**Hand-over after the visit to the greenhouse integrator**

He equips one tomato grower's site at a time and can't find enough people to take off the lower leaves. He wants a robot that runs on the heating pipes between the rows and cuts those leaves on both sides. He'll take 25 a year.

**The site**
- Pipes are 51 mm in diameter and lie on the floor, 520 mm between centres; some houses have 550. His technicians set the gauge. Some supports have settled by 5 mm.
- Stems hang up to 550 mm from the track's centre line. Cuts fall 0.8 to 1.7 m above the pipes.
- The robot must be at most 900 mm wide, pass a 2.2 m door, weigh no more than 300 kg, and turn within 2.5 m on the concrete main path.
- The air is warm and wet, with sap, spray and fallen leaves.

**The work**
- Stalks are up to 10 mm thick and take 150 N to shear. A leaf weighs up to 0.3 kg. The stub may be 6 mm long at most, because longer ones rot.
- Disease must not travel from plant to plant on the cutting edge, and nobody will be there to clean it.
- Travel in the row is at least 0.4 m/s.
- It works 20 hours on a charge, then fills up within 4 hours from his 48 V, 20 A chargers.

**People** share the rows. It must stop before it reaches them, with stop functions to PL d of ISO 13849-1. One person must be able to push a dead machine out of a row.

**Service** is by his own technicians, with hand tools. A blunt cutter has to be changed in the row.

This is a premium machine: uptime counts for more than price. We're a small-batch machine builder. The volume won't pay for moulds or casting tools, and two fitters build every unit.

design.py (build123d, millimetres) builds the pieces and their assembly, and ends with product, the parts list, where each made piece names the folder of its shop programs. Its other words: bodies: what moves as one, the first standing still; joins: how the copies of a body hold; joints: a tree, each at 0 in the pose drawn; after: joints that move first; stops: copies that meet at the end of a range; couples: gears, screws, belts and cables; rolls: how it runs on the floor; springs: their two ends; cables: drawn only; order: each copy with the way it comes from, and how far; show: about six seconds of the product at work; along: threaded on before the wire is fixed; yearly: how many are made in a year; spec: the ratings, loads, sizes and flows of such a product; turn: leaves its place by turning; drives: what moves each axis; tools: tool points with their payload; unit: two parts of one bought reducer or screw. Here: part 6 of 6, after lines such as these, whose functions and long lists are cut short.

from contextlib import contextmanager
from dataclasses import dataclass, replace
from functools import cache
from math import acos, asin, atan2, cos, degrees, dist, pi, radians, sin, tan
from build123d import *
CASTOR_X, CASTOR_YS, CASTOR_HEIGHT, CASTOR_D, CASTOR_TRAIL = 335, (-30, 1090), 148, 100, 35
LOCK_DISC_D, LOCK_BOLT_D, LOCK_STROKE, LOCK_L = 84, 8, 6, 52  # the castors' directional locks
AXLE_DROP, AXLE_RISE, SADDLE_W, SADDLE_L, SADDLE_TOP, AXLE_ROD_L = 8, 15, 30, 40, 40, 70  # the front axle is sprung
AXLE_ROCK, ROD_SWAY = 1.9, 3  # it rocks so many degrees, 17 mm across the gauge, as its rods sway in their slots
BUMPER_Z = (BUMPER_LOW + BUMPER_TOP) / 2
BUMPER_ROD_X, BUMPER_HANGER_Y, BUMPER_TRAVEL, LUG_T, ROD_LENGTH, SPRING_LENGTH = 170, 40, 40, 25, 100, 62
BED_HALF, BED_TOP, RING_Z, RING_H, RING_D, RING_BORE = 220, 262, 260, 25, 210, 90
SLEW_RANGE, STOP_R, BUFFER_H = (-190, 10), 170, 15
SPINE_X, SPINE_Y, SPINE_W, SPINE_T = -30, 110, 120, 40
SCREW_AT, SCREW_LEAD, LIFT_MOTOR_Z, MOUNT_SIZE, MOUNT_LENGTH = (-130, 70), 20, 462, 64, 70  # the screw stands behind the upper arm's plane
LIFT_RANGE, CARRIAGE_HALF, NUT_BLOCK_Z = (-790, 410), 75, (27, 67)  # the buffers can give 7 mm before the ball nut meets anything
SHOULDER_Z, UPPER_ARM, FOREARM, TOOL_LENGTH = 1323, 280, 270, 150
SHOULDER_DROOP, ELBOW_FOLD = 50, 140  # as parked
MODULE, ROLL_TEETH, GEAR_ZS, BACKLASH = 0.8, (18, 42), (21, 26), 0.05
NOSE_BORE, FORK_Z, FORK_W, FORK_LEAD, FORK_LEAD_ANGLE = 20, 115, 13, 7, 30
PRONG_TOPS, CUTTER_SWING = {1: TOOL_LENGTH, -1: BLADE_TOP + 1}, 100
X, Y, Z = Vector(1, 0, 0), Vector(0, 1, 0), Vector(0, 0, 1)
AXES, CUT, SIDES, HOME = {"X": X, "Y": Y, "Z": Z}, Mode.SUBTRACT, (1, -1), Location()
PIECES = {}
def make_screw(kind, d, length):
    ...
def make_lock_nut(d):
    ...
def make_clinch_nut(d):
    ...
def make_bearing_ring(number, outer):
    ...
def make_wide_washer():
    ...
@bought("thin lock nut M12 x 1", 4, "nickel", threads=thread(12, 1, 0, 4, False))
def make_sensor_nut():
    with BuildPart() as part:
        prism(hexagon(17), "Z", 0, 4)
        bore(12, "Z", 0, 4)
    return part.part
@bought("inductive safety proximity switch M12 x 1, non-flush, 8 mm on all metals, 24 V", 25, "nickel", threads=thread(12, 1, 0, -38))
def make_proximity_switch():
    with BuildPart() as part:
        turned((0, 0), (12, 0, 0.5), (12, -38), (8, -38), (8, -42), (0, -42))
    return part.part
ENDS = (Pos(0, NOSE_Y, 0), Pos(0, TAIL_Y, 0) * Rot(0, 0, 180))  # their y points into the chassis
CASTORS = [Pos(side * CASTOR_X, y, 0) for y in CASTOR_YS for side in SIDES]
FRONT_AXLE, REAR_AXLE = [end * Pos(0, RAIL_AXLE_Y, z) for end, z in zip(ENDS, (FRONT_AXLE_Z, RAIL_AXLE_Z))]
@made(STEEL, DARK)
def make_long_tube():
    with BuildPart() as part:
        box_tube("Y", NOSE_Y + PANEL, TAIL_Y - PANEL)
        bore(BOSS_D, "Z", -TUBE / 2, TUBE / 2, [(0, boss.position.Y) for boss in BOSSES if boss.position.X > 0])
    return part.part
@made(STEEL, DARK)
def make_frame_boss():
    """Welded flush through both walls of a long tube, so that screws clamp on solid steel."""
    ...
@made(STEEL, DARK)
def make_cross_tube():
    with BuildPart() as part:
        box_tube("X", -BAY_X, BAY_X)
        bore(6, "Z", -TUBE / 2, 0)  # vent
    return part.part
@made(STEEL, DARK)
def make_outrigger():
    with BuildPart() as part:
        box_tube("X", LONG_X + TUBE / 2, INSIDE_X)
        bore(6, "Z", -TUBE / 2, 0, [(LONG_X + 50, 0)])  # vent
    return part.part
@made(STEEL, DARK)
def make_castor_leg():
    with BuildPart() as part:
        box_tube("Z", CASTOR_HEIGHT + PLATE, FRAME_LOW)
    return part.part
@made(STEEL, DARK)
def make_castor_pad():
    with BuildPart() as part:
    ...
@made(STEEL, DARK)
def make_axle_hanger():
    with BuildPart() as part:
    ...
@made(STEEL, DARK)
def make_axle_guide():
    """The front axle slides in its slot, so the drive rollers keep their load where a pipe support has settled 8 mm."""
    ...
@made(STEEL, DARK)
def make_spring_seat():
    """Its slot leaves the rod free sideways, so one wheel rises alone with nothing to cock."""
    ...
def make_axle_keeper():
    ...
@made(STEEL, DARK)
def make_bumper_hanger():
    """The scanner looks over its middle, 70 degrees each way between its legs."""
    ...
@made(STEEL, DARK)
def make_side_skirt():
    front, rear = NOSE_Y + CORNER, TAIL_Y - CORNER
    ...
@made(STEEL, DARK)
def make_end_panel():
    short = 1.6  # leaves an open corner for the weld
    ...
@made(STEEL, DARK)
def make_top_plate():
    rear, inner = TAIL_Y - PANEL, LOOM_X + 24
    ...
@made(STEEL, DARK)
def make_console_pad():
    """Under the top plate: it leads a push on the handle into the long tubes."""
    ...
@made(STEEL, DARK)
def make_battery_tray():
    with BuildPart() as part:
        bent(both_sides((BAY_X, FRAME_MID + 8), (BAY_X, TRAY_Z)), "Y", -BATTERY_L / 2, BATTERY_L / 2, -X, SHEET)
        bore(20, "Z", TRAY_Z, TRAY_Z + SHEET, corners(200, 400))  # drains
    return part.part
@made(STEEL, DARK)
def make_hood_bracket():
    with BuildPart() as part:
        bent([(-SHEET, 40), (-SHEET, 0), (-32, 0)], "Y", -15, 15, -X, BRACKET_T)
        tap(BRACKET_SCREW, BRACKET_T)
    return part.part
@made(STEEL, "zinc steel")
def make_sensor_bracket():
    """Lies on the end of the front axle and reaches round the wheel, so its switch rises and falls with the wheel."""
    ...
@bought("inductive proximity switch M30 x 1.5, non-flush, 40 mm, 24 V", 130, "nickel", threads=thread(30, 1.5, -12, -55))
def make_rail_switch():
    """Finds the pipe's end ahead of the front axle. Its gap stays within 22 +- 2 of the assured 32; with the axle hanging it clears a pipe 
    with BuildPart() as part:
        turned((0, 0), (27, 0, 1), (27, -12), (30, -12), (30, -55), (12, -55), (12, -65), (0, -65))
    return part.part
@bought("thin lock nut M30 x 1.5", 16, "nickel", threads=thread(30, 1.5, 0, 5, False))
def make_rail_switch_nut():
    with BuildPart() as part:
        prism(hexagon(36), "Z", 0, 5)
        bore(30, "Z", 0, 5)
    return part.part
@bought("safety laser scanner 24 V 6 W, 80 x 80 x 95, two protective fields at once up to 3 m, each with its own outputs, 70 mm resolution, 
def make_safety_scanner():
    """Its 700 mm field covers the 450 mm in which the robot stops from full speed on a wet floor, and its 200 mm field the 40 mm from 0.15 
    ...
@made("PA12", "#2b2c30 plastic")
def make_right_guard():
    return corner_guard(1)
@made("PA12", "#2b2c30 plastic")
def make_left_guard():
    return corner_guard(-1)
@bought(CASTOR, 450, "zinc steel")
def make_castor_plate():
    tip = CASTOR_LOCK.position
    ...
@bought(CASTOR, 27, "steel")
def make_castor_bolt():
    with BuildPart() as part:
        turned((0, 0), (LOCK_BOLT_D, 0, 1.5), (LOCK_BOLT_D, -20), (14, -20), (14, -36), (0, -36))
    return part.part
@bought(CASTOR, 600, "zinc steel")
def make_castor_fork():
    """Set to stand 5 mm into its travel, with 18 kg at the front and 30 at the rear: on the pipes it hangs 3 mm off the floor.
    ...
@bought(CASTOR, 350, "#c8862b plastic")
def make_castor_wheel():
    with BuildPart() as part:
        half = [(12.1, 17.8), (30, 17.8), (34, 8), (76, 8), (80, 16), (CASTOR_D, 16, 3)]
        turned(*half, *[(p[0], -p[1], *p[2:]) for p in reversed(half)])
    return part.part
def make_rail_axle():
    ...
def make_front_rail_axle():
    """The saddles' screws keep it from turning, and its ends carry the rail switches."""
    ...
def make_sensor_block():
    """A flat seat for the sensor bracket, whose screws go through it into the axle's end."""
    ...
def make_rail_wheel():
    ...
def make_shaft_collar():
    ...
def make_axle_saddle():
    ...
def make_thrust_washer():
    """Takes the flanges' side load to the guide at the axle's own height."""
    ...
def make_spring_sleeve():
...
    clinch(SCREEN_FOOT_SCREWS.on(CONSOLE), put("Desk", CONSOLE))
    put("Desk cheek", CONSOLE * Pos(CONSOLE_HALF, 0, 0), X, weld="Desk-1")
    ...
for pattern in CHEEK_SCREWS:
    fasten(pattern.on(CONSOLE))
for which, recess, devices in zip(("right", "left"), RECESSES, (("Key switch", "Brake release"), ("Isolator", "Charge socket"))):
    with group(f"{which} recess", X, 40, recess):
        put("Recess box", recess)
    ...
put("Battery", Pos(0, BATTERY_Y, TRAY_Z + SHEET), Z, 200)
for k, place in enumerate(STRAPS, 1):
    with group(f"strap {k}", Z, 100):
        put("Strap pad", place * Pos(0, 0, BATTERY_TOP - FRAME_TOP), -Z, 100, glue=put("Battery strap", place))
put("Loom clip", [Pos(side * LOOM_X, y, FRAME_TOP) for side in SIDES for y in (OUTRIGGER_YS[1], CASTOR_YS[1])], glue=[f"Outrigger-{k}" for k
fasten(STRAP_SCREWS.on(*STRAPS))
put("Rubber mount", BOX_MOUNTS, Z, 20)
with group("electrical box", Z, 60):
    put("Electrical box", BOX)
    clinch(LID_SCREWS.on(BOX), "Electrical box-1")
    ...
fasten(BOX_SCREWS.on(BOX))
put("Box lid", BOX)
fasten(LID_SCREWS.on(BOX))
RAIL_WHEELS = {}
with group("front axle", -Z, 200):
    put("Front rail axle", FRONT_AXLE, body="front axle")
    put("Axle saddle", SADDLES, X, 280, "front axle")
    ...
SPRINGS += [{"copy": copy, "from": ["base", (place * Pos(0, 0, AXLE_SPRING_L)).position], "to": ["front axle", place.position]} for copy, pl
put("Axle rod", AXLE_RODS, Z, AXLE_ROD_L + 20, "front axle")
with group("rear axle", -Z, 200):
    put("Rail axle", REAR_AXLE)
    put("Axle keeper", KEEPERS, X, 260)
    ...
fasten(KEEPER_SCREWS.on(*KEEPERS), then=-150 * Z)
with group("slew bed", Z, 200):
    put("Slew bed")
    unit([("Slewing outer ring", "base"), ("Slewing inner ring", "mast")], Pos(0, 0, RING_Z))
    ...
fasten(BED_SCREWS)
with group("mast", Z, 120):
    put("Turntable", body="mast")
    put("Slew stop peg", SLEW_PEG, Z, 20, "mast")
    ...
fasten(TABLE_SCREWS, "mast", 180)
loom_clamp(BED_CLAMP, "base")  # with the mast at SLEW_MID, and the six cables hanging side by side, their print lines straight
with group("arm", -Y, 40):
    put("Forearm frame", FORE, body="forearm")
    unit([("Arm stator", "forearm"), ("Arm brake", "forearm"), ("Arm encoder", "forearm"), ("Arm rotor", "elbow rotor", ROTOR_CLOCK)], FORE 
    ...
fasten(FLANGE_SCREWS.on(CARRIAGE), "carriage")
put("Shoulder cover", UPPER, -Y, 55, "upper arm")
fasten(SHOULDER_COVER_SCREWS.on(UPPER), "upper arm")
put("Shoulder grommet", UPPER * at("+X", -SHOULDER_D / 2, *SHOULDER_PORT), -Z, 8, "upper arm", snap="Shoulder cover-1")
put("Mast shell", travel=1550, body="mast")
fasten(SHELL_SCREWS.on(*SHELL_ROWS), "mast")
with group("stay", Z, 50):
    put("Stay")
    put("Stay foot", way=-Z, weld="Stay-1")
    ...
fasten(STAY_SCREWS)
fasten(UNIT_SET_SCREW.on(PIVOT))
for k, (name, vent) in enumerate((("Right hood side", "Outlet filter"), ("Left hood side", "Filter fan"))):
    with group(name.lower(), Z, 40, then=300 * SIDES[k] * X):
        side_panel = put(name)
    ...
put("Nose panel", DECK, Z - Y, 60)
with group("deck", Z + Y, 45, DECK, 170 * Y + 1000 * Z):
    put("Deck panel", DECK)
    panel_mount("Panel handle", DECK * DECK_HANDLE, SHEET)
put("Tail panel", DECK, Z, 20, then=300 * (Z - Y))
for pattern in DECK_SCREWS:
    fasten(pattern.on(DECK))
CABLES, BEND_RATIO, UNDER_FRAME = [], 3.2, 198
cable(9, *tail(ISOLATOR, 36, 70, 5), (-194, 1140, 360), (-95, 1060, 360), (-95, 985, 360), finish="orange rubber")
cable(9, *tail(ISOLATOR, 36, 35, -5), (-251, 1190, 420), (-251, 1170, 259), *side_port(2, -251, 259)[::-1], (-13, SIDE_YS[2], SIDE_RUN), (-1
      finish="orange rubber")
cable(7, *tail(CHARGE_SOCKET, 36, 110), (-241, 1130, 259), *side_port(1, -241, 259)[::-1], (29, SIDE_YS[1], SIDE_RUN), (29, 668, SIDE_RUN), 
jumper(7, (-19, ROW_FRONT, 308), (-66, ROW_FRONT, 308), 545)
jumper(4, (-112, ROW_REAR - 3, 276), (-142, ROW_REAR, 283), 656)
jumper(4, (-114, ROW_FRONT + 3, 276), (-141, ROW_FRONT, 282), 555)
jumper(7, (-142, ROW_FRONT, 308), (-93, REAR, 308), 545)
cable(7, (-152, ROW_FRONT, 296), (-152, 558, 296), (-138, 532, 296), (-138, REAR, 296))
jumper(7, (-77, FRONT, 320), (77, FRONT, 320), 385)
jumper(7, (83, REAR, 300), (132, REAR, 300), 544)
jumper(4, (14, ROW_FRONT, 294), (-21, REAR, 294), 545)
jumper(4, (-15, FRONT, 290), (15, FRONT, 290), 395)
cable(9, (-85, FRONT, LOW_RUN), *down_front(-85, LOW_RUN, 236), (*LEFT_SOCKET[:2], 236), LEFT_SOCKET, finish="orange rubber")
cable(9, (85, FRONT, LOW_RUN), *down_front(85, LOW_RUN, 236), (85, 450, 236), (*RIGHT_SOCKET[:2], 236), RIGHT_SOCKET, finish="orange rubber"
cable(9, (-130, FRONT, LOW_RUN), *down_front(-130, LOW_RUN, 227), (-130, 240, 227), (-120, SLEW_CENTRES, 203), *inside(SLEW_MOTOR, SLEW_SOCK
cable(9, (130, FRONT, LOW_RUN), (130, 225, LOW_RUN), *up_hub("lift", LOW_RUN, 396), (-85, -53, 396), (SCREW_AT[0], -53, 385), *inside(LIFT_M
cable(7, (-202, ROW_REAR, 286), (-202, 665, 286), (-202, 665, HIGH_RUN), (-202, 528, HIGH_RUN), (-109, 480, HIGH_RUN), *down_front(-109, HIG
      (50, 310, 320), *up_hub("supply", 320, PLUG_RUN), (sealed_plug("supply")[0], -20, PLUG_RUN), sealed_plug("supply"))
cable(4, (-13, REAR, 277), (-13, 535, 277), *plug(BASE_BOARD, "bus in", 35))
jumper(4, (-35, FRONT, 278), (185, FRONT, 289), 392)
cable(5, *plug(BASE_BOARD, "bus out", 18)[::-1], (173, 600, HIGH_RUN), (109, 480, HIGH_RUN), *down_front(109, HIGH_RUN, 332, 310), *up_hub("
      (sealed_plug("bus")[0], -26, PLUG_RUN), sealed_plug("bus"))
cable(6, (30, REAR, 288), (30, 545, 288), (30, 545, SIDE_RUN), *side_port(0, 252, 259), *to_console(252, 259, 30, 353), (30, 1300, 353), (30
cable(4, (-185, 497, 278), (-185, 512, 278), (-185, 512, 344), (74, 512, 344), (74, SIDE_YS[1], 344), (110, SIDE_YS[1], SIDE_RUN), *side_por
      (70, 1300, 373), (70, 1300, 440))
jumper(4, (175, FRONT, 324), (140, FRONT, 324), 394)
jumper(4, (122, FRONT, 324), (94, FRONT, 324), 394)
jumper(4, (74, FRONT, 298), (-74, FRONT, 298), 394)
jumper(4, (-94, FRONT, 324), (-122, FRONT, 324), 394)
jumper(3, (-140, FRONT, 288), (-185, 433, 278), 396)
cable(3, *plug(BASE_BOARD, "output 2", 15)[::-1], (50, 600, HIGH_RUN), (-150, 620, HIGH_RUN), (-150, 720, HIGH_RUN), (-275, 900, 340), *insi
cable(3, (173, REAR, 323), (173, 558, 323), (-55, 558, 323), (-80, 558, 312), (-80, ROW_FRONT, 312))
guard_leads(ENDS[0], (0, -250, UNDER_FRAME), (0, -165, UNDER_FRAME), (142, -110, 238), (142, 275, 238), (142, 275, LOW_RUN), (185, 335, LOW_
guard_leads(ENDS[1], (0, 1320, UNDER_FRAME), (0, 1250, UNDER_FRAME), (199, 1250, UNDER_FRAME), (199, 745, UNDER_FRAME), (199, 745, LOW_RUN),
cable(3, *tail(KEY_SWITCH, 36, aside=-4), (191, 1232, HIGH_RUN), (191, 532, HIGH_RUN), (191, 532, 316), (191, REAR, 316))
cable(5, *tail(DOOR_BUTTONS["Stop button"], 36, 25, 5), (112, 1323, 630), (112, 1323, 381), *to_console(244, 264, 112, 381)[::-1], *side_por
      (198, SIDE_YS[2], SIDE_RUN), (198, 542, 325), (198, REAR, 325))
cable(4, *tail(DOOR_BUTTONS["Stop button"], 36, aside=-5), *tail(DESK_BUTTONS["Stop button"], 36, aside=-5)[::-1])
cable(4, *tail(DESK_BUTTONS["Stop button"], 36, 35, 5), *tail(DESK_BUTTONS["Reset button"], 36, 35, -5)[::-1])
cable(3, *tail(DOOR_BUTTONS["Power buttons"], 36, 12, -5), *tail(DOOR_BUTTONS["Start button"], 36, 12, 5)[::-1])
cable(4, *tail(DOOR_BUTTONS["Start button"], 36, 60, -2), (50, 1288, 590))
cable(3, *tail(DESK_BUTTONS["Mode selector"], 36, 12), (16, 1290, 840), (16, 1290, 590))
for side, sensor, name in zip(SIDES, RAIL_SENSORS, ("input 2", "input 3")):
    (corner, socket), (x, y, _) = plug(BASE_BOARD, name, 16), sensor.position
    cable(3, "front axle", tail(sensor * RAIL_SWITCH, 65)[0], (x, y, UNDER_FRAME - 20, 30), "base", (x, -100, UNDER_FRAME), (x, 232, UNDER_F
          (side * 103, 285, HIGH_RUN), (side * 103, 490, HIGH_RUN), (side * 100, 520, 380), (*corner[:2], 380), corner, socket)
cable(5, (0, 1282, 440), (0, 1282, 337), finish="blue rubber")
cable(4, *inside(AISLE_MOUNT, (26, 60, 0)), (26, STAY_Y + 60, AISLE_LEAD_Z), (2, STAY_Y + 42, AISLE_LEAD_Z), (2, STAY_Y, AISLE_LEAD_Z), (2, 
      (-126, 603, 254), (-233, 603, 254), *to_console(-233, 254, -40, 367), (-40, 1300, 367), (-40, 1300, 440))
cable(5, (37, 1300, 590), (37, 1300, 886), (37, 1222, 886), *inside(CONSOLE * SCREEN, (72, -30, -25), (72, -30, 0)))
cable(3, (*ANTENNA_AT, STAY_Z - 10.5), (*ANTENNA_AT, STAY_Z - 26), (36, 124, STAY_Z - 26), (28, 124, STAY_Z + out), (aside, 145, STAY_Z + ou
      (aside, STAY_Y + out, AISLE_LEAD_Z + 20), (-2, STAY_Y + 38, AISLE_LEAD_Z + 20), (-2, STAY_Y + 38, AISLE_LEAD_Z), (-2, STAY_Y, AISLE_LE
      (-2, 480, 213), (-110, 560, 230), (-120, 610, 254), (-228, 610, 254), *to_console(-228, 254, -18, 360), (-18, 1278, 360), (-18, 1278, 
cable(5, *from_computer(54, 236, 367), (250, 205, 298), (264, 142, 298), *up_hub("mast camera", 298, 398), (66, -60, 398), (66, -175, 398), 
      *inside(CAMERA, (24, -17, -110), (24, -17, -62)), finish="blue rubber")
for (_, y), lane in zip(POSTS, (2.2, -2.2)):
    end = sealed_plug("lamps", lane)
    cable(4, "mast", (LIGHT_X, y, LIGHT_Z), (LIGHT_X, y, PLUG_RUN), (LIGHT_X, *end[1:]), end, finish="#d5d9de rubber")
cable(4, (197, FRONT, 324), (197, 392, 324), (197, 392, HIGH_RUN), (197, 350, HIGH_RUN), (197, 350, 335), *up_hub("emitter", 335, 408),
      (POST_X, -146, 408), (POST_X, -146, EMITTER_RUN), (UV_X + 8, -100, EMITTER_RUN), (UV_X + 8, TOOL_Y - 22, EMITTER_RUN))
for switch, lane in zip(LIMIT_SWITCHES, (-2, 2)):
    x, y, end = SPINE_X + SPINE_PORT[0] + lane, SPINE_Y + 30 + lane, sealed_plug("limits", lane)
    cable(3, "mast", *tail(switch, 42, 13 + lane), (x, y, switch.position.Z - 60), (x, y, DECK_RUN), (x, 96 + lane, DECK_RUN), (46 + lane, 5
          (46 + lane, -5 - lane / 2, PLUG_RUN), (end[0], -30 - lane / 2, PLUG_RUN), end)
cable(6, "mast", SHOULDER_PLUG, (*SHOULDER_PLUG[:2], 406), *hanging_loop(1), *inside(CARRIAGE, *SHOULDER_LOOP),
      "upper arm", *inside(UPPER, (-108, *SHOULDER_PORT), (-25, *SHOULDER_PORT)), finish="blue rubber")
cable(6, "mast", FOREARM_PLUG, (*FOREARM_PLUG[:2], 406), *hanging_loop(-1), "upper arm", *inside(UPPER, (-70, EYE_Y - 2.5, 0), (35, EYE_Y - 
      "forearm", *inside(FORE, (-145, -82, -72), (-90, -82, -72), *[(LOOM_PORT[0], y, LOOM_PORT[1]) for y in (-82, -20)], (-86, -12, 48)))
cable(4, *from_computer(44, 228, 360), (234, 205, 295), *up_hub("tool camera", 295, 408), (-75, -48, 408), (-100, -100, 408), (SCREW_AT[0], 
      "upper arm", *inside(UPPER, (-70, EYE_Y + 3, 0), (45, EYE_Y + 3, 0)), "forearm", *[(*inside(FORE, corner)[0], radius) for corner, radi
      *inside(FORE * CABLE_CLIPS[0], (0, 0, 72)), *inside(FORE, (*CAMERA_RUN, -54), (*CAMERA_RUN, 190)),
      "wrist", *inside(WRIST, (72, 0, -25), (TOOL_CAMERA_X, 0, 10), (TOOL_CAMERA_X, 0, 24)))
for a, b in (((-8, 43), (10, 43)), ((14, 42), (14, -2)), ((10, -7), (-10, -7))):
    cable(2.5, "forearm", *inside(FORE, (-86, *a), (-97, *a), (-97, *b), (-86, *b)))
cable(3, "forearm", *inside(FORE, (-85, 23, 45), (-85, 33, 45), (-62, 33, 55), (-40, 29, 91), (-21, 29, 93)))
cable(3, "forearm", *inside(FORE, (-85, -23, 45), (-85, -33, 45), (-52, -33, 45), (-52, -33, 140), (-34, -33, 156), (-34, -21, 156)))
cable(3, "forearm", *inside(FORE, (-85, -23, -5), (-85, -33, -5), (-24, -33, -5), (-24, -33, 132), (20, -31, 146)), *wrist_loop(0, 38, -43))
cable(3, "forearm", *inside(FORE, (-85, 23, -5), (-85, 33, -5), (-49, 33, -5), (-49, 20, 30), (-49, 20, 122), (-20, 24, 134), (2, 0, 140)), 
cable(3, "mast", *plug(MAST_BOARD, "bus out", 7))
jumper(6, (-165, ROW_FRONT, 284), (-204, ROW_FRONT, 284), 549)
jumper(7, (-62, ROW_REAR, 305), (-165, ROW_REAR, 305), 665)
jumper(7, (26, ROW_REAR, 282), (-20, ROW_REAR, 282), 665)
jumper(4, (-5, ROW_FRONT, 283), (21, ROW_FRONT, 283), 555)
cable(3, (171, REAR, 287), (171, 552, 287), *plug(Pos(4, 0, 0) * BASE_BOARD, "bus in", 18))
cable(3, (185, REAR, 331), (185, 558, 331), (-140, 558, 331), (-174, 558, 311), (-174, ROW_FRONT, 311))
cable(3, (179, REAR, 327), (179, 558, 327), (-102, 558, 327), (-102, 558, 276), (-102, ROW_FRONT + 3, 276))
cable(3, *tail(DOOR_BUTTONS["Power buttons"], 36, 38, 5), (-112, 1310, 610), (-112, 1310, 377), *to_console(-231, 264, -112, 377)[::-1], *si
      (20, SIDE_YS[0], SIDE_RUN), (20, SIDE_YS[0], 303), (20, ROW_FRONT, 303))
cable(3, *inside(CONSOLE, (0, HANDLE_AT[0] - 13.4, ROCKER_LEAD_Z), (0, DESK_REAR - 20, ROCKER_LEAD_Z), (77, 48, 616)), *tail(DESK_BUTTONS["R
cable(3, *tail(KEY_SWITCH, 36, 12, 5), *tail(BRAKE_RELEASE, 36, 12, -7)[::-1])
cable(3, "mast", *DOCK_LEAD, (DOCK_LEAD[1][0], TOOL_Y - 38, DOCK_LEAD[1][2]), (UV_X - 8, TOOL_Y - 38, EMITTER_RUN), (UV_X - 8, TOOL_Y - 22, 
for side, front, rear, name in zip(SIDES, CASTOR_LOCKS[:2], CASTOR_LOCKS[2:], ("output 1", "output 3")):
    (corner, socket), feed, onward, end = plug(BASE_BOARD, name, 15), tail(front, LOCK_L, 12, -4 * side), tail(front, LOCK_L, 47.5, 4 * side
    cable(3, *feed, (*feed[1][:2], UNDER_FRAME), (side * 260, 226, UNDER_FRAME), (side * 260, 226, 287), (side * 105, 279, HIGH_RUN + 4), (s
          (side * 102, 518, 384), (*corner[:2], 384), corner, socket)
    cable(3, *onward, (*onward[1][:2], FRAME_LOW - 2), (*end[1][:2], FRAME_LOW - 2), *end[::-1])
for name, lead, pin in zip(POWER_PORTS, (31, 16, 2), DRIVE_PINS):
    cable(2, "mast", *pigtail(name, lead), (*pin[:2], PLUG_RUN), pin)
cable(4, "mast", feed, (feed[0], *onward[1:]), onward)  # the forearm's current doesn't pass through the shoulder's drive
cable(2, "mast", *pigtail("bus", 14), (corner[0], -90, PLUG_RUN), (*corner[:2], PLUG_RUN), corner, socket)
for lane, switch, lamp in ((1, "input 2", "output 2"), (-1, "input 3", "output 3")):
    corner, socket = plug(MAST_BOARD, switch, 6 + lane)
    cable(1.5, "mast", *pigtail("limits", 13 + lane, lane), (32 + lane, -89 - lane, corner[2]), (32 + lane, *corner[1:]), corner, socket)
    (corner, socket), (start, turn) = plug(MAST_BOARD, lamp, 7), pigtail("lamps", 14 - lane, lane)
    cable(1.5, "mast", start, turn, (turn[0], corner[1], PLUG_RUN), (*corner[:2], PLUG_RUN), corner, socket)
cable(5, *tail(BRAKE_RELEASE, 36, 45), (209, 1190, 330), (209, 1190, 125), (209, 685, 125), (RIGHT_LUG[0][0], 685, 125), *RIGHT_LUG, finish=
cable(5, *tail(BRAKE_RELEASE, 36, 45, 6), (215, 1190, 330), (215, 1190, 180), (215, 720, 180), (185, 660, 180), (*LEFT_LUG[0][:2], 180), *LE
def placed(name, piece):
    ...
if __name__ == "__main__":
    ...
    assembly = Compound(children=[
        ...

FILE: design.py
        *placed("End washer", make_end_washer()),  # End washer
        *placed("Pedestal", make_pedestal()),  # Pedestal
        *placed("Pedestal foot", make_pedestal_foot()),  # Pedestal foot
        *placed("Window grommet", make_window_grommet()),  # Window grommet
        *placed("Computer", make_computer()),  # Computer
        *placed("Router", make_router()),  # Router
        *placed("Desk", make_desk()),  # Desk
        *placed("Desk cheek", make_desk_cheek()),  # Desk cheek
        *placed("Grommet", make_grommet()),  # Grommet
        *placed("Desk grommet", make_desk_grommet()),  # Desk grommet
        *placed("Reset button", make_reset_button()),  # Reset button
        *placed("Panel nut", make_panel_nut()),  # Panel nut
        *placed("Mode selector", make_mode_selector()),  # Mode selector
        *placed("Stop button", make_stop_button()),  # Stop button
        *placed("Handle bar", make_handle_bar()),  # Handle bar
        *placed("Drive rocker", make_drive_rocker()),  # Drive rocker
        *placed("Handle grip", make_handle_grip()),  # Handle grip
        *placed("Screen bracket", make_screen_bracket()),  # Screen bracket
        *placed("Touchscreen", make_touchscreen()),  # Touchscreen
        *placed("Touchscreen face", make_touchscreen_face()),  # Touchscreen face
        *placed("Console door", make_console_door()),  # Console door
        *placed("Power buttons", make_power_buttons()),  # Power buttons
        *placed("Start button", make_start_button()),  # Start button
        *placed("Panel handle", make_panel_handle()),  # Panel handle
        *placed("Recess box", make_recess_box()),  # Recess box
        *placed("Key switch", make_key_switch()),  # Key switch
        *placed("Brake release", make_brake_release()),  # Brake release
        *placed("Isolator", make_isolator()),  # Isolator
        *placed("Charge socket", make_charge_socket()),  # Charge socket
        *placed("Battery", make_battery()),  # Battery
        *placed("Battery strap", make_battery_strap()),  # Battery strap
        *placed("Strap pad", make_strap_pad()),  # Strap pad
        *placed("Loom clip", make_loom_clip()),  # Loom clip
        *placed("Rubber mount", make_rubber_mount()),  # Rubber mount
        *placed("Electrical box", make_electrical_box()),  # Electrical box
        *placed("Clinch standoff", make_clinch_standoff()),  # Clinch standoff
        *placed("Servo drive", make_servo_drive()),  # Servo drive
        *placed("Control converter", make_control_converter()),  # Control converter
        *placed("Computer converter", make_computer_converter()),  # Computer converter
        *placed("Safety relay", make_safety_relay()),  # Safety relay
        *placed("Tilt sensor", make_tilt_sensor()),  # Tilt sensor
        *placed("Contactor", make_contactor()),  # Contactor
        *placed("Fuse holder", make_fuse_holder()),  # Fuse holder
        *placed("Precharge resistor", make_precharge_resistor()),  # Precharge resistor
        *placed("Arm fuse", make_arm_fuse()),  # Arm fuse
        *placed("Power relay", make_power_relay()),  # Power relay
        *placed("Switching board", make_switching_board()),  # Switching board
        *placed("Box lid", make_box_lid()),  # Box lid
        *placed("Rail axle", make_rail_axle()),  # Rail axle
        *placed("Front rail axle", make_front_rail_axle()),  # Front rail axle
        *placed("Sensor block", make_sensor_block()),  # Sensor block
        *placed("Axle saddle", make_axle_saddle()),  # Axle saddle
        *placed("Thrust washer", make_thrust_washer()),  # Thrust washer
        *placed("Spring sleeve", make_spring_sleeve()),  # Spring sleeve
        *placed("Shaft collar", make_shaft_collar()),  # Shaft collar
        *placed("Rail wheel", make_rail_wheel()),  # Rail wheel
        *placed("Axle spring", make_axle_spring()),  # Axle spring
        *placed("Axle rod", make_axle_rod()),  # Axle rod
        *placed("Axle keeper", make_axle_keeper()),  # Axle keeper
        *placed("Slew bed", make_slew_bed()),  # Slew bed
        *placed("Slewing outer ring", make_slewing_outer_ring()),  # Slewing outer ring
        *placed("Slewing inner ring", make_slewing_inner_ring()),  # Slewing inner ring
        *placed("Slew motor cup", make_slew_motor_cup()),  # Slew motor cup
        *placed("Wide washer", make_wide_washer()),  # Wide washer
        *placed("Slew motor", make_slew_motor()),  # Slew motor
        *placed("Slew motor shaft", make_slew_motor_shaft()),  # Slew motor shaft
        *placed("Slew motor pulley", make_slew_motor_pulley()),  # Slew motor pulley
        *placed("Slew pulley", make_slew_pulley()),  # Slew pulley
        *placed("Slew hub", make_slew_hub()),  # Slew hub
        *placed("Slew belt", make_slew_belt()),  # Slew belt
        *placed("Slew stop post", make_slew_stop_post()),  # Slew stop post
        *placed("Stop sleeve", make_stop_sleeve()),  # Stop sleeve
        *placed("Well", make_well()),  # Well
        *placed("Well clip", make_well_clip()),  # Well clip
        *placed("Loom clamp", make_loom_clamp()),  # Loom clamp
        *placed("Loom clamp jaw", make_loom_clamp_jaw()),  # Loom clamp jaw
        *placed("Loom clamp pad", make_loom_clamp_pad()),  # Loom clamp pad
        *placed("Turntable", make_turntable()),  # Turntable
        *placed("Slew stop peg", make_slew_stop_peg()),  # Slew stop peg
        *placed("Spine", make_spine()),  # Spine
        *placed("Guide rail", make_guide_rail()),  # Guide rail
        *placed("Lift motor mount", make_lift_motor_mount()),  # Lift motor mount
        *placed("Lift motor", make_lift_motor()),  # Lift motor
        *placed("Lift rotor", make_lift_rotor()),  # Lift rotor
        *placed("Lift coupling", make_lift_coupling()),  # Lift coupling
        *placed("Spine gusset", make_spine_gusset()),  # Spine gusset
        *placed("Lift stop post", make_lift_stop_post()),  # Lift stop post
        *placed("Buffer", make_buffer()),  # Buffer
        *placed("Guide block", make_guide_block()),  # Guide block
        *placed("Carriage", make_carriage()),  # Carriage
        *placed("Ball screw", make_ball_screw()),  # Ball screw
        *placed("Ball nut", make_ball_nut()),  # Ball nut
        *placed("Nut block", make_nut_block()),  # Nut block
        *placed("Loom grommet", make_loom_grommet()),  # Loom grommet
        *placed("Screw support", make_screw_support()),  # Screw support
        *placed("Screw support ring", make_screw_support_ring()),  # Screw support ring
        *placed("Screw lock nut", make_screw_lock_nut()),  # Screw lock nut
        *placed("Screw key", make_screw_key()),  # Screw key
        *placed("Board spacer", make_board_spacer()),  # Board spacer
        *placed("Arm drive", make_arm_drive()),  # Arm drive
        *placed("Junction cover", make_junction_cover()),  # Junction cover
        *placed("Junction gasket", make_junction_gasket()),  # Junction gasket
        *placed("Straight plug", make_straight_plug()),  # Straight plug
        *placed("Angled plug", make_angled_plug()),  # Angled plug
        *placed("Supply plug", make_supply_plug()),  # Supply plug
        *placed("Forearm plug", make_forearm_plug()),  # Forearm plug
        *placed("Socket nut", make_socket_nut()),  # Socket nut
        *placed("Post", make_post()),  # Post
        *placed("Slot nut", make_slot_nut()),  # Slot nut
        *placed("Mast rib", make_mast_rib()),  # Mast rib
        *placed("Loom tie", make_loom_tie()),  # Loom tie
        *placed("Light clip", make_light_clip()),  # Light clip
        *placed("Light bar", make_light_bar()),  # Light bar
        *placed("Camera housing", make_camera_housing()),  # Camera housing
        *placed("Mast camera", make_mast_camera()),  # Mast camera
        *placed("Mast cap", make_mast_cap()),  # Mast cap
        *placed("Ultraviolet shield", make_ultraviolet_shield()),  # Ultraviolet shield
        *placed("Ultraviolet emitter", make_ultraviolet_emitter()),  # Ultraviolet emitter
        *placed("Ultraviolet mouth", make_ultraviolet_mouth()),  # Ultraviolet mouth
        *placed("Bearing cap", make_bearing_cap()),  # Bearing cap
        *placed("Forearm frame", make_forearm_frame()),  # Forearm frame
        *placed("Arm stator", make_arm_stator()),  # Arm stator
        *placed("Arm brake", make_arm_brake()),  # Arm brake
        *placed("Arm encoder", make_arm_encoder()),  # Arm encoder
        *placed("Arm rotor", make_arm_rotor()),  # Arm rotor
        *placed("Elbow input shaft", make_elbow_input_shaft()),  # Elbow input shaft
        *placed("Arm pulley", make_arm_pulley()),  # Arm pulley
        *placed("Elbow belt", make_elbow_belt()),  # Elbow belt
        *placed("Elbow wave generator", make_elbow_wave_generator()),  # Elbow wave generator
        *placed("Generator washer", make_generator_washer()),  # Generator washer
        *placed("Elbow reducer", make_elbow_reducer()),  # Elbow reducer
        *placed("Elbow flexspline", make_elbow_flexspline()),  # Elbow flexspline
        *placed("Wrist plate", make_wrist_plate()),  # Wrist plate
        *placed("Wrist stator", make_wrist_stator()),  # Wrist stator
        *placed("Wrist encoder", make_wrist_encoder()),  # Wrist encoder
        *placed("Wrist rotor", make_wrist_rotor()),  # Wrist rotor
        *placed("Wrist input shaft", make_wrist_input_shaft()),  # Wrist input shaft
        *placed("Wrist belt", make_wrist_belt()),  # Wrist belt
        *placed("Wrist wave generator", make_wrist_wave_generator()),  # Wrist wave generator
        *placed("Wrist reducer", make_wrist_reducer()),  # Wrist reducer
        *placed("Wrist flexspline", make_wrist_flexspline()),  # Wrist flexspline
        *placed("Wrist housing", make_wrist_housing()),  # Wrist housing
        *placed("Roll motor", make_roll_motor()),  # Roll motor
        *placed("Roll motor shaft", make_roll_motor_shaft()),  # Roll motor shaft
        *placed("Cutter motor", make_cutter_motor()),  # Cutter motor
        *placed("Cutter motor shaft", make_cutter_motor_shaft()),  # Cutter motor shaft
        *placed("Roll pinion", make_roll_pinion()),  # Roll pinion
        *placed("Wrist neck", make_wrist_neck()),  # Wrist neck
        *placed("Neck dowel", make_neck_dowel()),  # Neck dowel
        *placed("Camera collar", make_camera_collar()),  # Camera collar
        *placed("Tool camera", make_tool_camera()),  # Tool camera
        *placed("Roll spindle", make_roll_spindle()),  # Roll spindle
        *placed("Cutter nose", make_cutter_nose()),  # Cutter nose
        *placed("Cutter blade", make_cutter_blade()),  # Cutter blade
        *placed("Blade seal", make_blade_seal()),  # Blade seal
        *placed("Blade bush", make_blade_bush()),  # Blade bush
        *placed("Blade clip", make_blade_clip()),  # Blade clip
        *placed("Roll seal", make_roll_seal()),  # Roll seal
        *placed("Wrist cover", make_wrist_cover()),  # Wrist cover
        *placed("Wrist lid", make_wrist_lid()),  # Wrist lid
        *placed("Wrist grommet", make_wrist_grommet()),  # Wrist grommet
        *placed("Forearm back cover", make_forearm_back_cover()),  # Forearm back cover
        *placed("Forearm front cover", make_forearm_front_cover()),  # Forearm front cover
        *placed("Wrist belt cover", make_wrist_belt_cover()),  # Wrist belt cover
        *placed("Belt cover gasket", make_belt_cover_gasket()),  # Belt cover gasket
        *placed("Throat gasket", make_throat_gasket()),  # Throat gasket
        *placed("Forearm gasket", make_forearm_gasket()),  # Forearm gasket
        *placed("Elbow seal", make_elbow_seal()),  # Elbow seal
        *placed("Loom gland", make_loom_gland()),  # Loom gland
        *placed("Gland nut", make_gland_nut()),  # Gland nut
        *placed("Forearm grommet", make_forearm_grommet()),  # Forearm grommet
        *placed("Shoulder housing", make_shoulder_housing()),  # Shoulder housing
        *placed("Generator spacer", make_generator_spacer()),  # Generator spacer
        *placed("Shoulder wave generator", make_shoulder_wave_generator()),  # Shoulder wave generator
        *placed("Shoulder reducer", make_shoulder_reducer()),  # Shoulder reducer
        *placed("Shoulder flexspline", make_shoulder_flexspline()),  # Shoulder flexspline
        *placed("Upper arm tube", make_upper_arm_tube()),  # Upper arm tube
        *placed("Elbow knuckle", make_elbow_knuckle()),  # Elbow knuckle
        *placed("Shoulder flange", make_shoulder_flange()),  # Shoulder flange
        *placed("Knuckle cap", make_knuckle_cap()),  # Knuckle cap
        *placed("Shoulder cover", make_shoulder_cover()),  # Shoulder cover
        *placed("Shoulder grommet", make_shoulder_grommet()),  # Shoulder grommet
        *placed("Mast shell", make_mast_shell()),  # Mast shell
        *placed("Stay", make_stay()),  # Stay
        *placed("Stay foot", make_stay_foot()),  # Stay foot
        *placed("Stay pin", make_stay_pin()),  # Stay pin
        *placed("Antenna tab", make_antenna_tab()),  # Antenna tab
        *placed("Stay grommet", make_stay_grommet()),  # Stay grommet
        *placed("Stay plug", make_stay_plug()),  # Stay plug
        *placed("Stay tie", make_stay_tie()),  # Stay tie
        *placed("Lead grommet", make_lead_grommet()),  # Lead grommet
        *placed("Antenna", make_antenna()),  # Antenna
        *placed("Aisle camera bracket", make_aisle_camera_bracket()),  # Aisle camera bracket
        *placed("Aisle camera", make_aisle_camera()),  # Aisle camera
        *placed("Right hood side", make_right_hood_side()),  # Right hood side
        *placed("Hood cap", make_hood_cap()),  # Hood cap
        *placed("Outlet filter", make_outlet_filter()),  # Outlet filter
        *placed("Left hood side", make_left_hood_side()),  # Left hood side
        *placed("Filter fan", make_filter_fan()),  # Filter fan
        *placed("Nose panel", make_nose_panel()),  # Nose panel
        *placed("Deck panel", make_deck_panel()),  # Deck panel
        *placed("Tail panel", make_tail_panel()),  # Tail panel
        *placed("Bearing 6002 inner ring", make_bearing_ring(6002, False)),  # Bearing 6002 inner ring
        *placed("Bearing 6002 outer ring", make_bearing_ring(6002, True)),  # Bearing 6002 outer ring
        *placed("Bearing 6005 inner ring", make_bearing_ring(6005, False)),  # Bearing 6005 inner ring
        *placed("Bearing 6005 outer ring", make_bearing_ring(6005, True)),  # Bearing 6005 outer ring
        *placed("Bearing 6805 inner ring", make_bearing_ring(6805, False)),  # Bearing 6805 inner ring
        *placed("Bearing 6805 outer ring", make_bearing_ring(6805, True)),  # Bearing 6805 outer ring
        *placed("Bearing 696 inner ring", make_bearing_ring(696, False)),  # Bearing 696 inner ring
        *placed("Bearing 696 outer ring", make_bearing_ring(696, True)),  # Bearing 696 outer ring
        *placed("Button screw 3x10", make_screw("Button", 3, 10)),  # Button screw 3x10
        *placed("Button screw 3x5", make_screw("Button", 3, 5)),  # Button screw 3x5
        *placed("Button screw 3x6", make_screw("Button", 3, 6)),  # Button screw 3x6
        *placed("Button screw 3x8", make_screw("Button", 3, 8)),  # Button screw 3x8
        *placed("Button screw 4x10", make_screw("Button", 4, 10)),  # Button screw 4x10
        *placed("Button screw 4x12", make_screw("Button", 4, 12)),  # Button screw 4x12
        *placed("Button screw 4x8", make_screw("Button", 4, 8)),  # Button screw 4x8
        *placed("Button screw 5x10", make_screw("Button", 5, 10)),  # Button screw 5x10
        *placed("Button screw 5x12", make_screw("Button", 5, 12)),  # Button screw 5x12
        *placed("Button screw 5x16", make_screw("Button", 5, 16)),  # Button screw 5x16
        *placed("Button screw 5x20", make_screw("Button", 5, 20)),  # Button screw 5x20
        *placed("Button screw 5x8", make_screw("Button", 5, 8)),  # Button screw 5x8
        *placed("Button screw 6x12", make_screw("Button", 6, 12)),  # Button screw 6x12
        *placed("Button screw 6x16", make_screw("Button", 6, 16)),  # Button screw 6x16
        *placed("Button screw 8x20", make_screw("Button", 8, 20)),  # Button screw 8x20
        *placed("Button screw 8x30", make_screw("Button", 8, 30)),  # Button screw 8x30
        *placed("Cap screw 2x6", make_screw("Cap", 2, 6)),  # Cap screw 2x6
        *placed("Cap screw 3x10", make_screw("Cap", 3, 10)),  # Cap screw 3x10
        *placed("Cap screw 3x12", make_screw("Cap", 3, 12)),  # Cap screw 3x12
        *placed("Cap screw 3x16", make_screw("Cap", 3, 16)),  # Cap screw 3x16
        *placed("Cap screw 3x30", make_screw("Cap", 3, 30)),  # Cap screw 3x30
        *placed("Cap screw 3x6", make_screw("Cap", 3, 6)),  # Cap screw 3x6
        *placed("Cap screw 3x8", make_screw("Cap", 3, 8)),  # Cap screw 3x8
        *placed("Cap screw 4x10", make_screw("Cap", 4, 10)),  # Cap screw 4x10
        *placed("Cap screw 4x12", make_screw("Cap", 4, 12)),  # Cap screw 4x12
        *placed("Cap screw 4x16", make_screw("Cap", 4, 16)),  # Cap screw 4x16
        *placed("Cap screw 4x40", make_screw("Cap", 4, 40)),  # Cap screw 4x40
        *placed("Cap screw 5x12", make_screw("Cap", 5, 12)),  # Cap screw 5x12
        *placed("Cap screw 5x16", make_screw("Cap", 5, 16)),  # Cap screw 5x16
        *placed("Cap screw 5x20", make_screw("Cap", 5, 20)),  # Cap screw 5x20
        *placed("Cap screw 5x50", make_screw("Cap", 5, 50)),  # Cap screw 5x50
        *placed("Cap screw 6x10", make_screw("Cap", 6, 10)),  # Cap screw 6x10
        *placed("Cap screw 6x12", make_screw("Cap", 6, 12)),  # Cap screw 6x12
        *placed("Cap screw 6x16", make_screw("Cap", 6, 16)),  # Cap screw 6x16
        *placed("Cap screw 6x20", make_screw("Cap", 6, 20)),  # Cap screw 6x20
        *placed("Cap screw 6x25", make_screw("Cap", 6, 25)),  # Cap screw 6x25
        *placed("Cap screw 8x10", make_screw("Cap", 8, 10)),  # Cap screw 8x10
        *placed("Cap screw 8x12", make_screw("Cap", 8, 12)),  # Cap screw 8x12
        *placed("Cap screw 8x20", make_screw("Cap", 8, 20)),  # Cap screw 8x20
        *placed("Cap screw 8x30", make_screw("Cap", 8, 30)),  # Cap screw 8x30
        *placed("Cap screw 8x80", make_screw("Cap", 8, 80)),  # Cap screw 8x80
        *placed("Clinch nut M4", make_clinch_nut(4)),  # Clinch nut M4
        *placed("Clinch nut M5", make_clinch_nut(5)),  # Clinch nut M5
        *placed("Clinch nut M6", make_clinch_nut(6)),  # Clinch nut M6
        *placed("Lock nut M4", make_lock_nut(4)),  # Lock nut M4
        *placed("Lock nut M5", make_lock_nut(5)),  # Lock nut M5
        *placed("Lock nut M8", make_lock_nut(8)),  # Lock nut M8
        *placed("Set screw 3x4", make_screw("Set", 3, 4)),  # Set screw 3x4
        *placed("Set screw 3x5", make_screw("Set", 3, 5)),  # Set screw 3x5
        *placed("Set screw 4x6", make_screw("Set", 4, 6)),  # Set screw 4x6
        *placed("Set screw 5x10", make_screw("Set", 5, 10)),  # Set screw 5x10
        *placed("Set screw 5x12", make_screw("Set", 5, 12)),  # Set screw 5x12
        *placed("Set screw 5x6", make_screw("Set", 5, 6)),  # Set screw 5x6
        *placed("Set screw 5x8", make_screw("Set", 5, 8)),  # Set screw 5x8
        *placed("Set screw 6x8", make_screw("Set", 6, 8)),  # Set screw 6x8
        *placed("Sunk screw 3x10", make_screw("Sunk", 3, 10)),  # Sunk screw 3x10
        *placed("Sunk screw 3x12", make_screw("Sunk", 3, 12)),  # Sunk screw 3x12
        *placed("Sunk screw 4x12", make_screw("Sunk", 4, 12)),  # Sunk screw 4x12
        *placed("Sunk screw 4x20", make_screw("Sunk", 4, 20)),  # Sunk screw 4x20
        *placed("Sunk screw 5x12", make_screw("Sunk", 5, 12)),  # Sunk screw 5x12
        *placed("Sunk screw 5x20", make_screw("Sunk", 5, 20)),  # Sunk screw 5x20
        *placed("Sunk screw 6x25", make_screw("Sunk", 6, 25)),  # Sunk screw 6x25
        *placed("Sunk screw 8x30", make_screw("Sunk", 8, 30)),  # Sunk screw 8x30
        *placed("Tapping screw 4.2x16", make_screw("Tapping", 4.2, 16)),  # Tapping screw 4.2x16
        *placed("Tapping screw 4.2x19", make_screw("Tapping", 4.2, 19)),  # Tapping screw 4.2x19
    ])


def hinge(name, on, place, axis, limits=None, moves=None):
    return {"name": name, "type": "hinge", "on": on, "moves": moves or name, "at": place.position, "axis": axis, **({"range": limits} if limits else {})}


ARM_OUT = {"shoulder": SHOULDER_DROOP, "elbow": -ELBOW_FOLD}

product = {
    "name": "Greenhouse leaf-pruning robot",
    "yearly": 25,
    "pieces": PIECES,

    "bodies": BODIES,
    "joins": JOINS,
    "joints": [
        hinge("slew", "base", Pos(0, 0, RING_Z), Z, SLEW_RANGE, "mast"),
        {"name": "lift", "type": "slide", "on": "mast", "moves": "carriage", "at": [SPINE_X, SPINE_Y, SHOULDER_Z], "axis": Z, "range": LIFT_RANGE, "after": ARM_OUT},  # parked, the arm would meet the turntable
        hinge("shoulder", "carriage", UPPER * SHOULDER_REDUCER, -Y, [SHOULDER_DROOP - 120, SHOULDER_DROOP + 120], "upper arm"),  # from about 108 degrees the forearm can meet the mast, so the controller stops it sooner
        hinge("elbow", "upper arm", FORE * ELBOW_REDUCER, -Y, [-150 - ELBOW_FOLD, 150 - ELBOW_FOLD], "forearm"),  # all of it only with the upper arm out of the mast
        hinge("wrist", "forearm", WRIST, X, [-120, 120]),
        hinge("tool roll", "wrist", WRIST * Pos(0, 0, NECK_SEAT), Z, [-180, 180], "tool"),
        hinge("cutter", "tool", WRIST * Pos(0, 0, FORK_Z), Z, [0, CUTTER_SWING], "blade"),
        hinge("slew motor shaft", "base", SLEW_MOTOR, Z),
        hinge("lift screw", "mast", LIFT_MOTOR, Z),
        hinge("shoulder rotor", "upper arm", UPPER * SHOULDER_MOTOR, -Y),
        hinge("elbow input", "forearm", FORE * ELBOW_INPUT, -Y),
        hinge("elbow rotor", "forearm", FORE * ELBOW_MOTOR, -Y),
        hinge("wrist input", "forearm", FORE * WRIST_INPUT, X),
        hinge("wrist rotor", "forearm", FORE * WRIST_MOTOR, X),
        hinge("roll pinion", "wrist", WRIST * ROLL_MOTOR, Z),
        *[hinge(f"{which} wheel", "base", half * OUTER_UNIT, X) for which, half in HALVES.items()],
        *[hinge(f"{which} motor shaft", "base", half * TRAVEL_MOTOR, X) for which, half in HALVES.items()],
        {"name": "front axle", "type": "turn-slide", "on": "base", "moves": "front axle", "at": FRONT_AXLE.position, "axis": Z, "about": Y,
         "range": {"slide": [0, AXLE_DROP + AXLE_RISE], "turn": [-AXLE_ROCK, AXLE_ROCK]}, "after": {"front axle.slide": AXLE_DROP}},  # it rocks once the pipes carry it
        *[hinge(name, body, place, X) for name, (body, place) in RAIL_WHEELS.items()],
        *[hinge(f"castor {k}", "base", place * Pos(0, 0, CASTOR_HEIGHT), Z) for k, place in enumerate(CASTORS, 1)],
        *[{"name": f"castor lock {k}", "type": "slide", "on": "base", "moves": f"castor lock {k}", "at": place.position, "axis": heading(place, Z), "range": [0, LOCK_STROKE]}
          for k, place in enumerate(CASTOR_LOCKS, 1)],
        *[hinge(f"castor wheel {k}", f"castor {k}", place * CASTOR_HUB, X) for k, place in enumerate(CASTORS, 1)],
        *[{"name": name, "type": "slide", "on": "base", "moves": name, "at": (end * Pos(0, 0, BUMPER_Z)).position, "axis": heading(end, Y), "range": [0, BUMPER_TRAVEL]}
          for name, end in zip(("front bumper", "rear bumper"), ENDS)],  # pushed at a corner, a bumper also swings 4.3 degrees
    ],
    "stops": [
        {"joint": "lift", "at": LIFT_RANGE[0], "between": ["Carriage-1", LOWER_BUFFER]},
        {"joint": "lift", "at": LIFT_RANGE[1], "between": ["Carriage-1", UPPER_BUFFER]},
        {"joint": "front axle.slide", "at": 0, "between": ["Axle rod-1", "Spring seat-1"]},
        {"joint": "front axle.slide", "at": AXLE_DROP + AXLE_RISE, "between": ["Front rail axle-1", "Axle guide-1"]},
        *[{"joint": "front axle.turn", "at": side * AXLE_ROCK, "between": [f"Axle rod-{k}", f"Spring seat-{k}"]} for k, side in enumerate(SIDES, 1)],
        *[{"joint": f"castor lock {k}", "at": end, "between": [f"Castor bolt-{k}", f"Castor plate-{k}"]} for k in range(1, len(CASTORS) + 1) for end in (0, LOCK_STROKE)],
        {"joint": "front bumper", "at": 0, "between": ["Bumper rod-1", "Bumper bush-1"]},
        {"joint": "front bumper", "at": BUMPER_TRAVEL, "between": ["Bumper plate-2", "Bumper hanger-1"]},
        {"joint": "rear bumper", "at": 0, "between": ["Bumper rod-3", "Bumper bush-3"]},
        {"joint": "rear bumper", "at": BUMPER_TRAVEL, "between": ["Bumper plate-4", "Bumper hanger-2"]},
    ],
    "couples": [
        *[{"follows": f"{which} motor shaft", "drive": f"{which} wheel", "between": [f"Travel motor pulley-{k}", f"Axle pulley-{k}"], "belt": f"Travel belt-{k}"} for k, which in enumerate(HALVES, 1)],
        {"follows": "slew motor shaft", "drive": "slew", "between": ["Slew motor pulley-1", "Slew pulley-1"], "belt": "Slew belt-1"},
        {"follows": "lift screw", "drive": "lift", "ratio": -360 / SCREW_LEAD, "between": ["Ball screw-1", "Ball nut-1"], "unit": True},
        {"follows": "shoulder rotor", "drive": "shoulder", "ratio": 100, "between": ["Shoulder wave generator-1", "Shoulder flexspline-1"], "unit": True},
        {"follows": "elbow input", "drive": "elbow", "ratio": 100, "between": ["Elbow wave generator-1", "Elbow flexspline-1"], "unit": True},
        {"follows": "elbow rotor", "drive": "elbow input", "between": ["Arm pulley-1", "Arm pulley-2"], "belt": "Elbow belt-1"},
        {"follows": "wrist input", "drive": "wrist", "ratio": -50, "between": ["Wrist wave generator-1", "Wrist flexspline-1"], "unit": True},
        {"follows": "wrist rotor", "drive": "wrist input", "between": ["Arm pulley-3", "Arm pulley-4"], "belt": "Wrist belt-1"},
        {"follows": "roll pinion", "drive": "tool roll", "ratio": -ROLL_TEETH[1] / ROLL_TEETH[0], "between": ["Roll pinion-1", "Roll spindle-1"]},
    ],
    "drives": [
        *[{"joint": f"{which} wheel", "by": [f"Travel motor-{k}", f"Travel motor shaft-{k}"], "rated": 34, "peak": 100, "speed": 350, "brake": True} for k, which in enumerate(HALVES, 1)],
        {"joint": "slew", "by": ["Slew motor-1", "Slew motor shaft-1"], "rated": 55, "peak": 80, "speed": 45, "brake": True},  # the belt limits the peak
        {"joint": "lift", "by": ["Lift motor-1", "Lift rotor-1"], "rated": 350, "peak": 1000, "speed": 500, "brake": True},
        {"joint": "shoulder", "by": ["Arm stator-2", "Arm rotor-2"], "rated": 25, "peak": 57, "speed": 120, "brake": True},
        {"joint": "elbow", "by": ["Arm stator-1", "Arm rotor-1"], "rated": 16, "peak": 37, "speed": 150, "brake": True},
        {"joint": "wrist", "by": ["Wrist stator-1", "Wrist rotor-1"], "rated": 3.7, "peak": 12, "speed": 180},
        {"joint": "tool roll", "by": ["Roll motor-1", "Roll motor shaft-1"], "rated": 2, "peak": 3, "speed": 240},
        {"joint": "cutter", "by": ["Cutter motor-1", "Cutter motor shaft-1"], "rated": 2.4, "peak": 3.5, "speed": 240, "with": "tool roll"},  # the blade follows the roll
    ],
    "tools": [{"on": "Cutter nose-1", "at": (WRIST * Pos(0, 0, TOOL_LENGTH)).position, "payload_kg": 0.3}],  # a leaf; the cutter and its camera are drawn
    "rolls": {"along": [0, -1, 0], "wheels": [*[[f"{which} wheel", f"Floor wheel-{k}"] for k, which in enumerate(HALVES, 1)],
                                             *[[f"castor wheel {k}", f"Castor wheel-{k}"] for k in range(1, len(CASTORS) + 1)]]},  # in the aisle; in a row, rollers and rail wheels run on the pipes
    "springs": SPRINGS,
    # Rails
    #   48 V, 30 A: battery with its 40 A fuse - W1 - isolator - W2 (both 2 x 10 mm2) - 30 A fuse - W4 - first contactor - W63 - second contactor - W7 to W10 (all 2 x 6 mm2) - four servo drives;
    #     W62 - 20 A fuse - W17 (2 x 2.5 mm2) - arm. The precharge, W5 and W6 (4 mm2), bridges the second contactor only. Travel (17 A) and mast with arm (18 A) work by turns.
    #     The arm's peaks, 22 A in all, pass the supply plug's 26 A contacts; from its socket 8 A go to the shoulder's drive, and 14 A to the forearm plug's 20 A contacts.
    #     Only the three M17 plugs carry 48 V, and no plug fits another's socket.
    #   Charge, 20 A: socket - W3 - charge relay - W64 (both 2 x 6 mm2) - 25 A fuse - isolator. The charger's pilot closes the relay, so the open socket is dead.
    #   Control: 7.5 A fuse - W65 - power relay - W11, W12 (2 x 1.5 mm2) - both converters. On latches the relay by W69; Off tells the computer, and drops it 30 s later.
    #   24 V, 8 A: control converter. W18 to the base's board, W20 on to the mast's, W19 to the safety relay, which feeds scanners and safety switches.
    #   12 V, 10 A: computer converter. W21 to the computer, which feeds router W41, screen W43, and the cameras: aisle W42, mast W45, tool W53.
    # Motors, each on one hybrid cable for phases, brake and encoder; the currents are peaks, three times the lasting ones
    #   left and right travel 30 A: W13, W14; slew 15 A: W15; lift 30 A: W16; each from its servo drive, on 1.5 mm2 phases
    #   shoulder 8 A: W51 from the arm drive on the turntable, on 0.5 mm2; its 11 cores take 11 of the angled plug's 15 contacts
    #   elbow 8 A: W57, and wrist 4 A: W58, both flat, 3 x 14, on 0.5 mm2; cutter 1 A: W59; roll 1 A: W60; each from its arm drive in the forearm, on the bus W52, W54 to W56
    # The slew loom is of PUR robot cables for moving bends of 10 diameters, rated for torsion each way: W16 and W17, near the axis, 180 degrees a metre; W20, W45, W48 and W53, 360.
    #   Each is marked for 590 mm of free length between the two loom clamps; nothing ties or sleeves them together there.
    # CAN, one line, terminated at both ends: computer - W22 - tilt sensor - W27 - slew drive - W26 - left drive - W25 - right drive - W24 - lift drive - W23 - safety relay
    #   - W66 - base's board - W20 - mast's board - W61 - shoulder drive - W52, W54 to W56 - the forearm's four drives.
    # Safety relay's inputs: scanner, with two fields, and two bumper switches at each end W30, W31; key switch W32 and brake release W71; on their own cores of W33 to W35 and W70, both stop buttons, reset and rocker.
    #   Its outputs: both contactors, with their mirror contacts read back, W29, W67; the precharge relay W68, for a second between the two; the UV-C emitter W48;
    #   and two channels of safe torque off in W23 to W26, which also bring it the travel encoders' signals.
    #   A stop button or a bumper opens all of them until the reset is pressed, and all brakes close without power. Wrist, roll and cutter stay by their gears' friction.
    #   A scanner's field gives a protective stop: the robot goes on by itself once the field has been clear for 2 s.
    #   With a bumper pressed, or the front scanner's 200 mm field broken, the rocker still drives the robot, at creep speed and only away from that end.
    # Computer's inputs: off and start W36, W37, mode W38. Router: antenna W44. The UV-C emitter lights only while the dock switch W72 sees the nose.
    # Base's board: fan W28, rail switches W39, W40, castor locks W73 to W76. Mast's board: light bars W46, W47, limit switches W49, W50.
    "cables": CABLES,
    "order": STEPS[0],
    "show": [
        {"move": {"roll": 300, "lift": -250}, "seconds": 1.2},
        {"move": {"slew": -15, "shoulder": 25, "elbow": -85, "wrist": 25, "tool roll": 60}, "seconds": 1},
        {"move": {"cutter": CUTTER_SWING}, "seconds": 0.6},
        {"move": {"shoulder": 0, "elbow": 0, "wrist": 0, "tool roll": 0, "cutter": 0}, "seconds": 0.8},
        {"move": {"slew": -180, "lift": 60}, "seconds": 2},
        {"move": {"shoulder": 35, "elbow": -100, "wrist": -30, "tool roll": -70}, "seconds": 1},
        {"move": {"cutter": CUTTER_SWING}, "seconds": 0.6},
        {"move": {"shoulder": -4, "elbow": 9.5, "wrist": 0, "tool roll": 0, "cutter": 0}, "seconds": 0.8},
        {"move": {"lift": 286}, "seconds": 0.6},
    ],
    "spec": {"grams": 260000, "volts": 48, "watts": 180, "run_hours": 20},
}
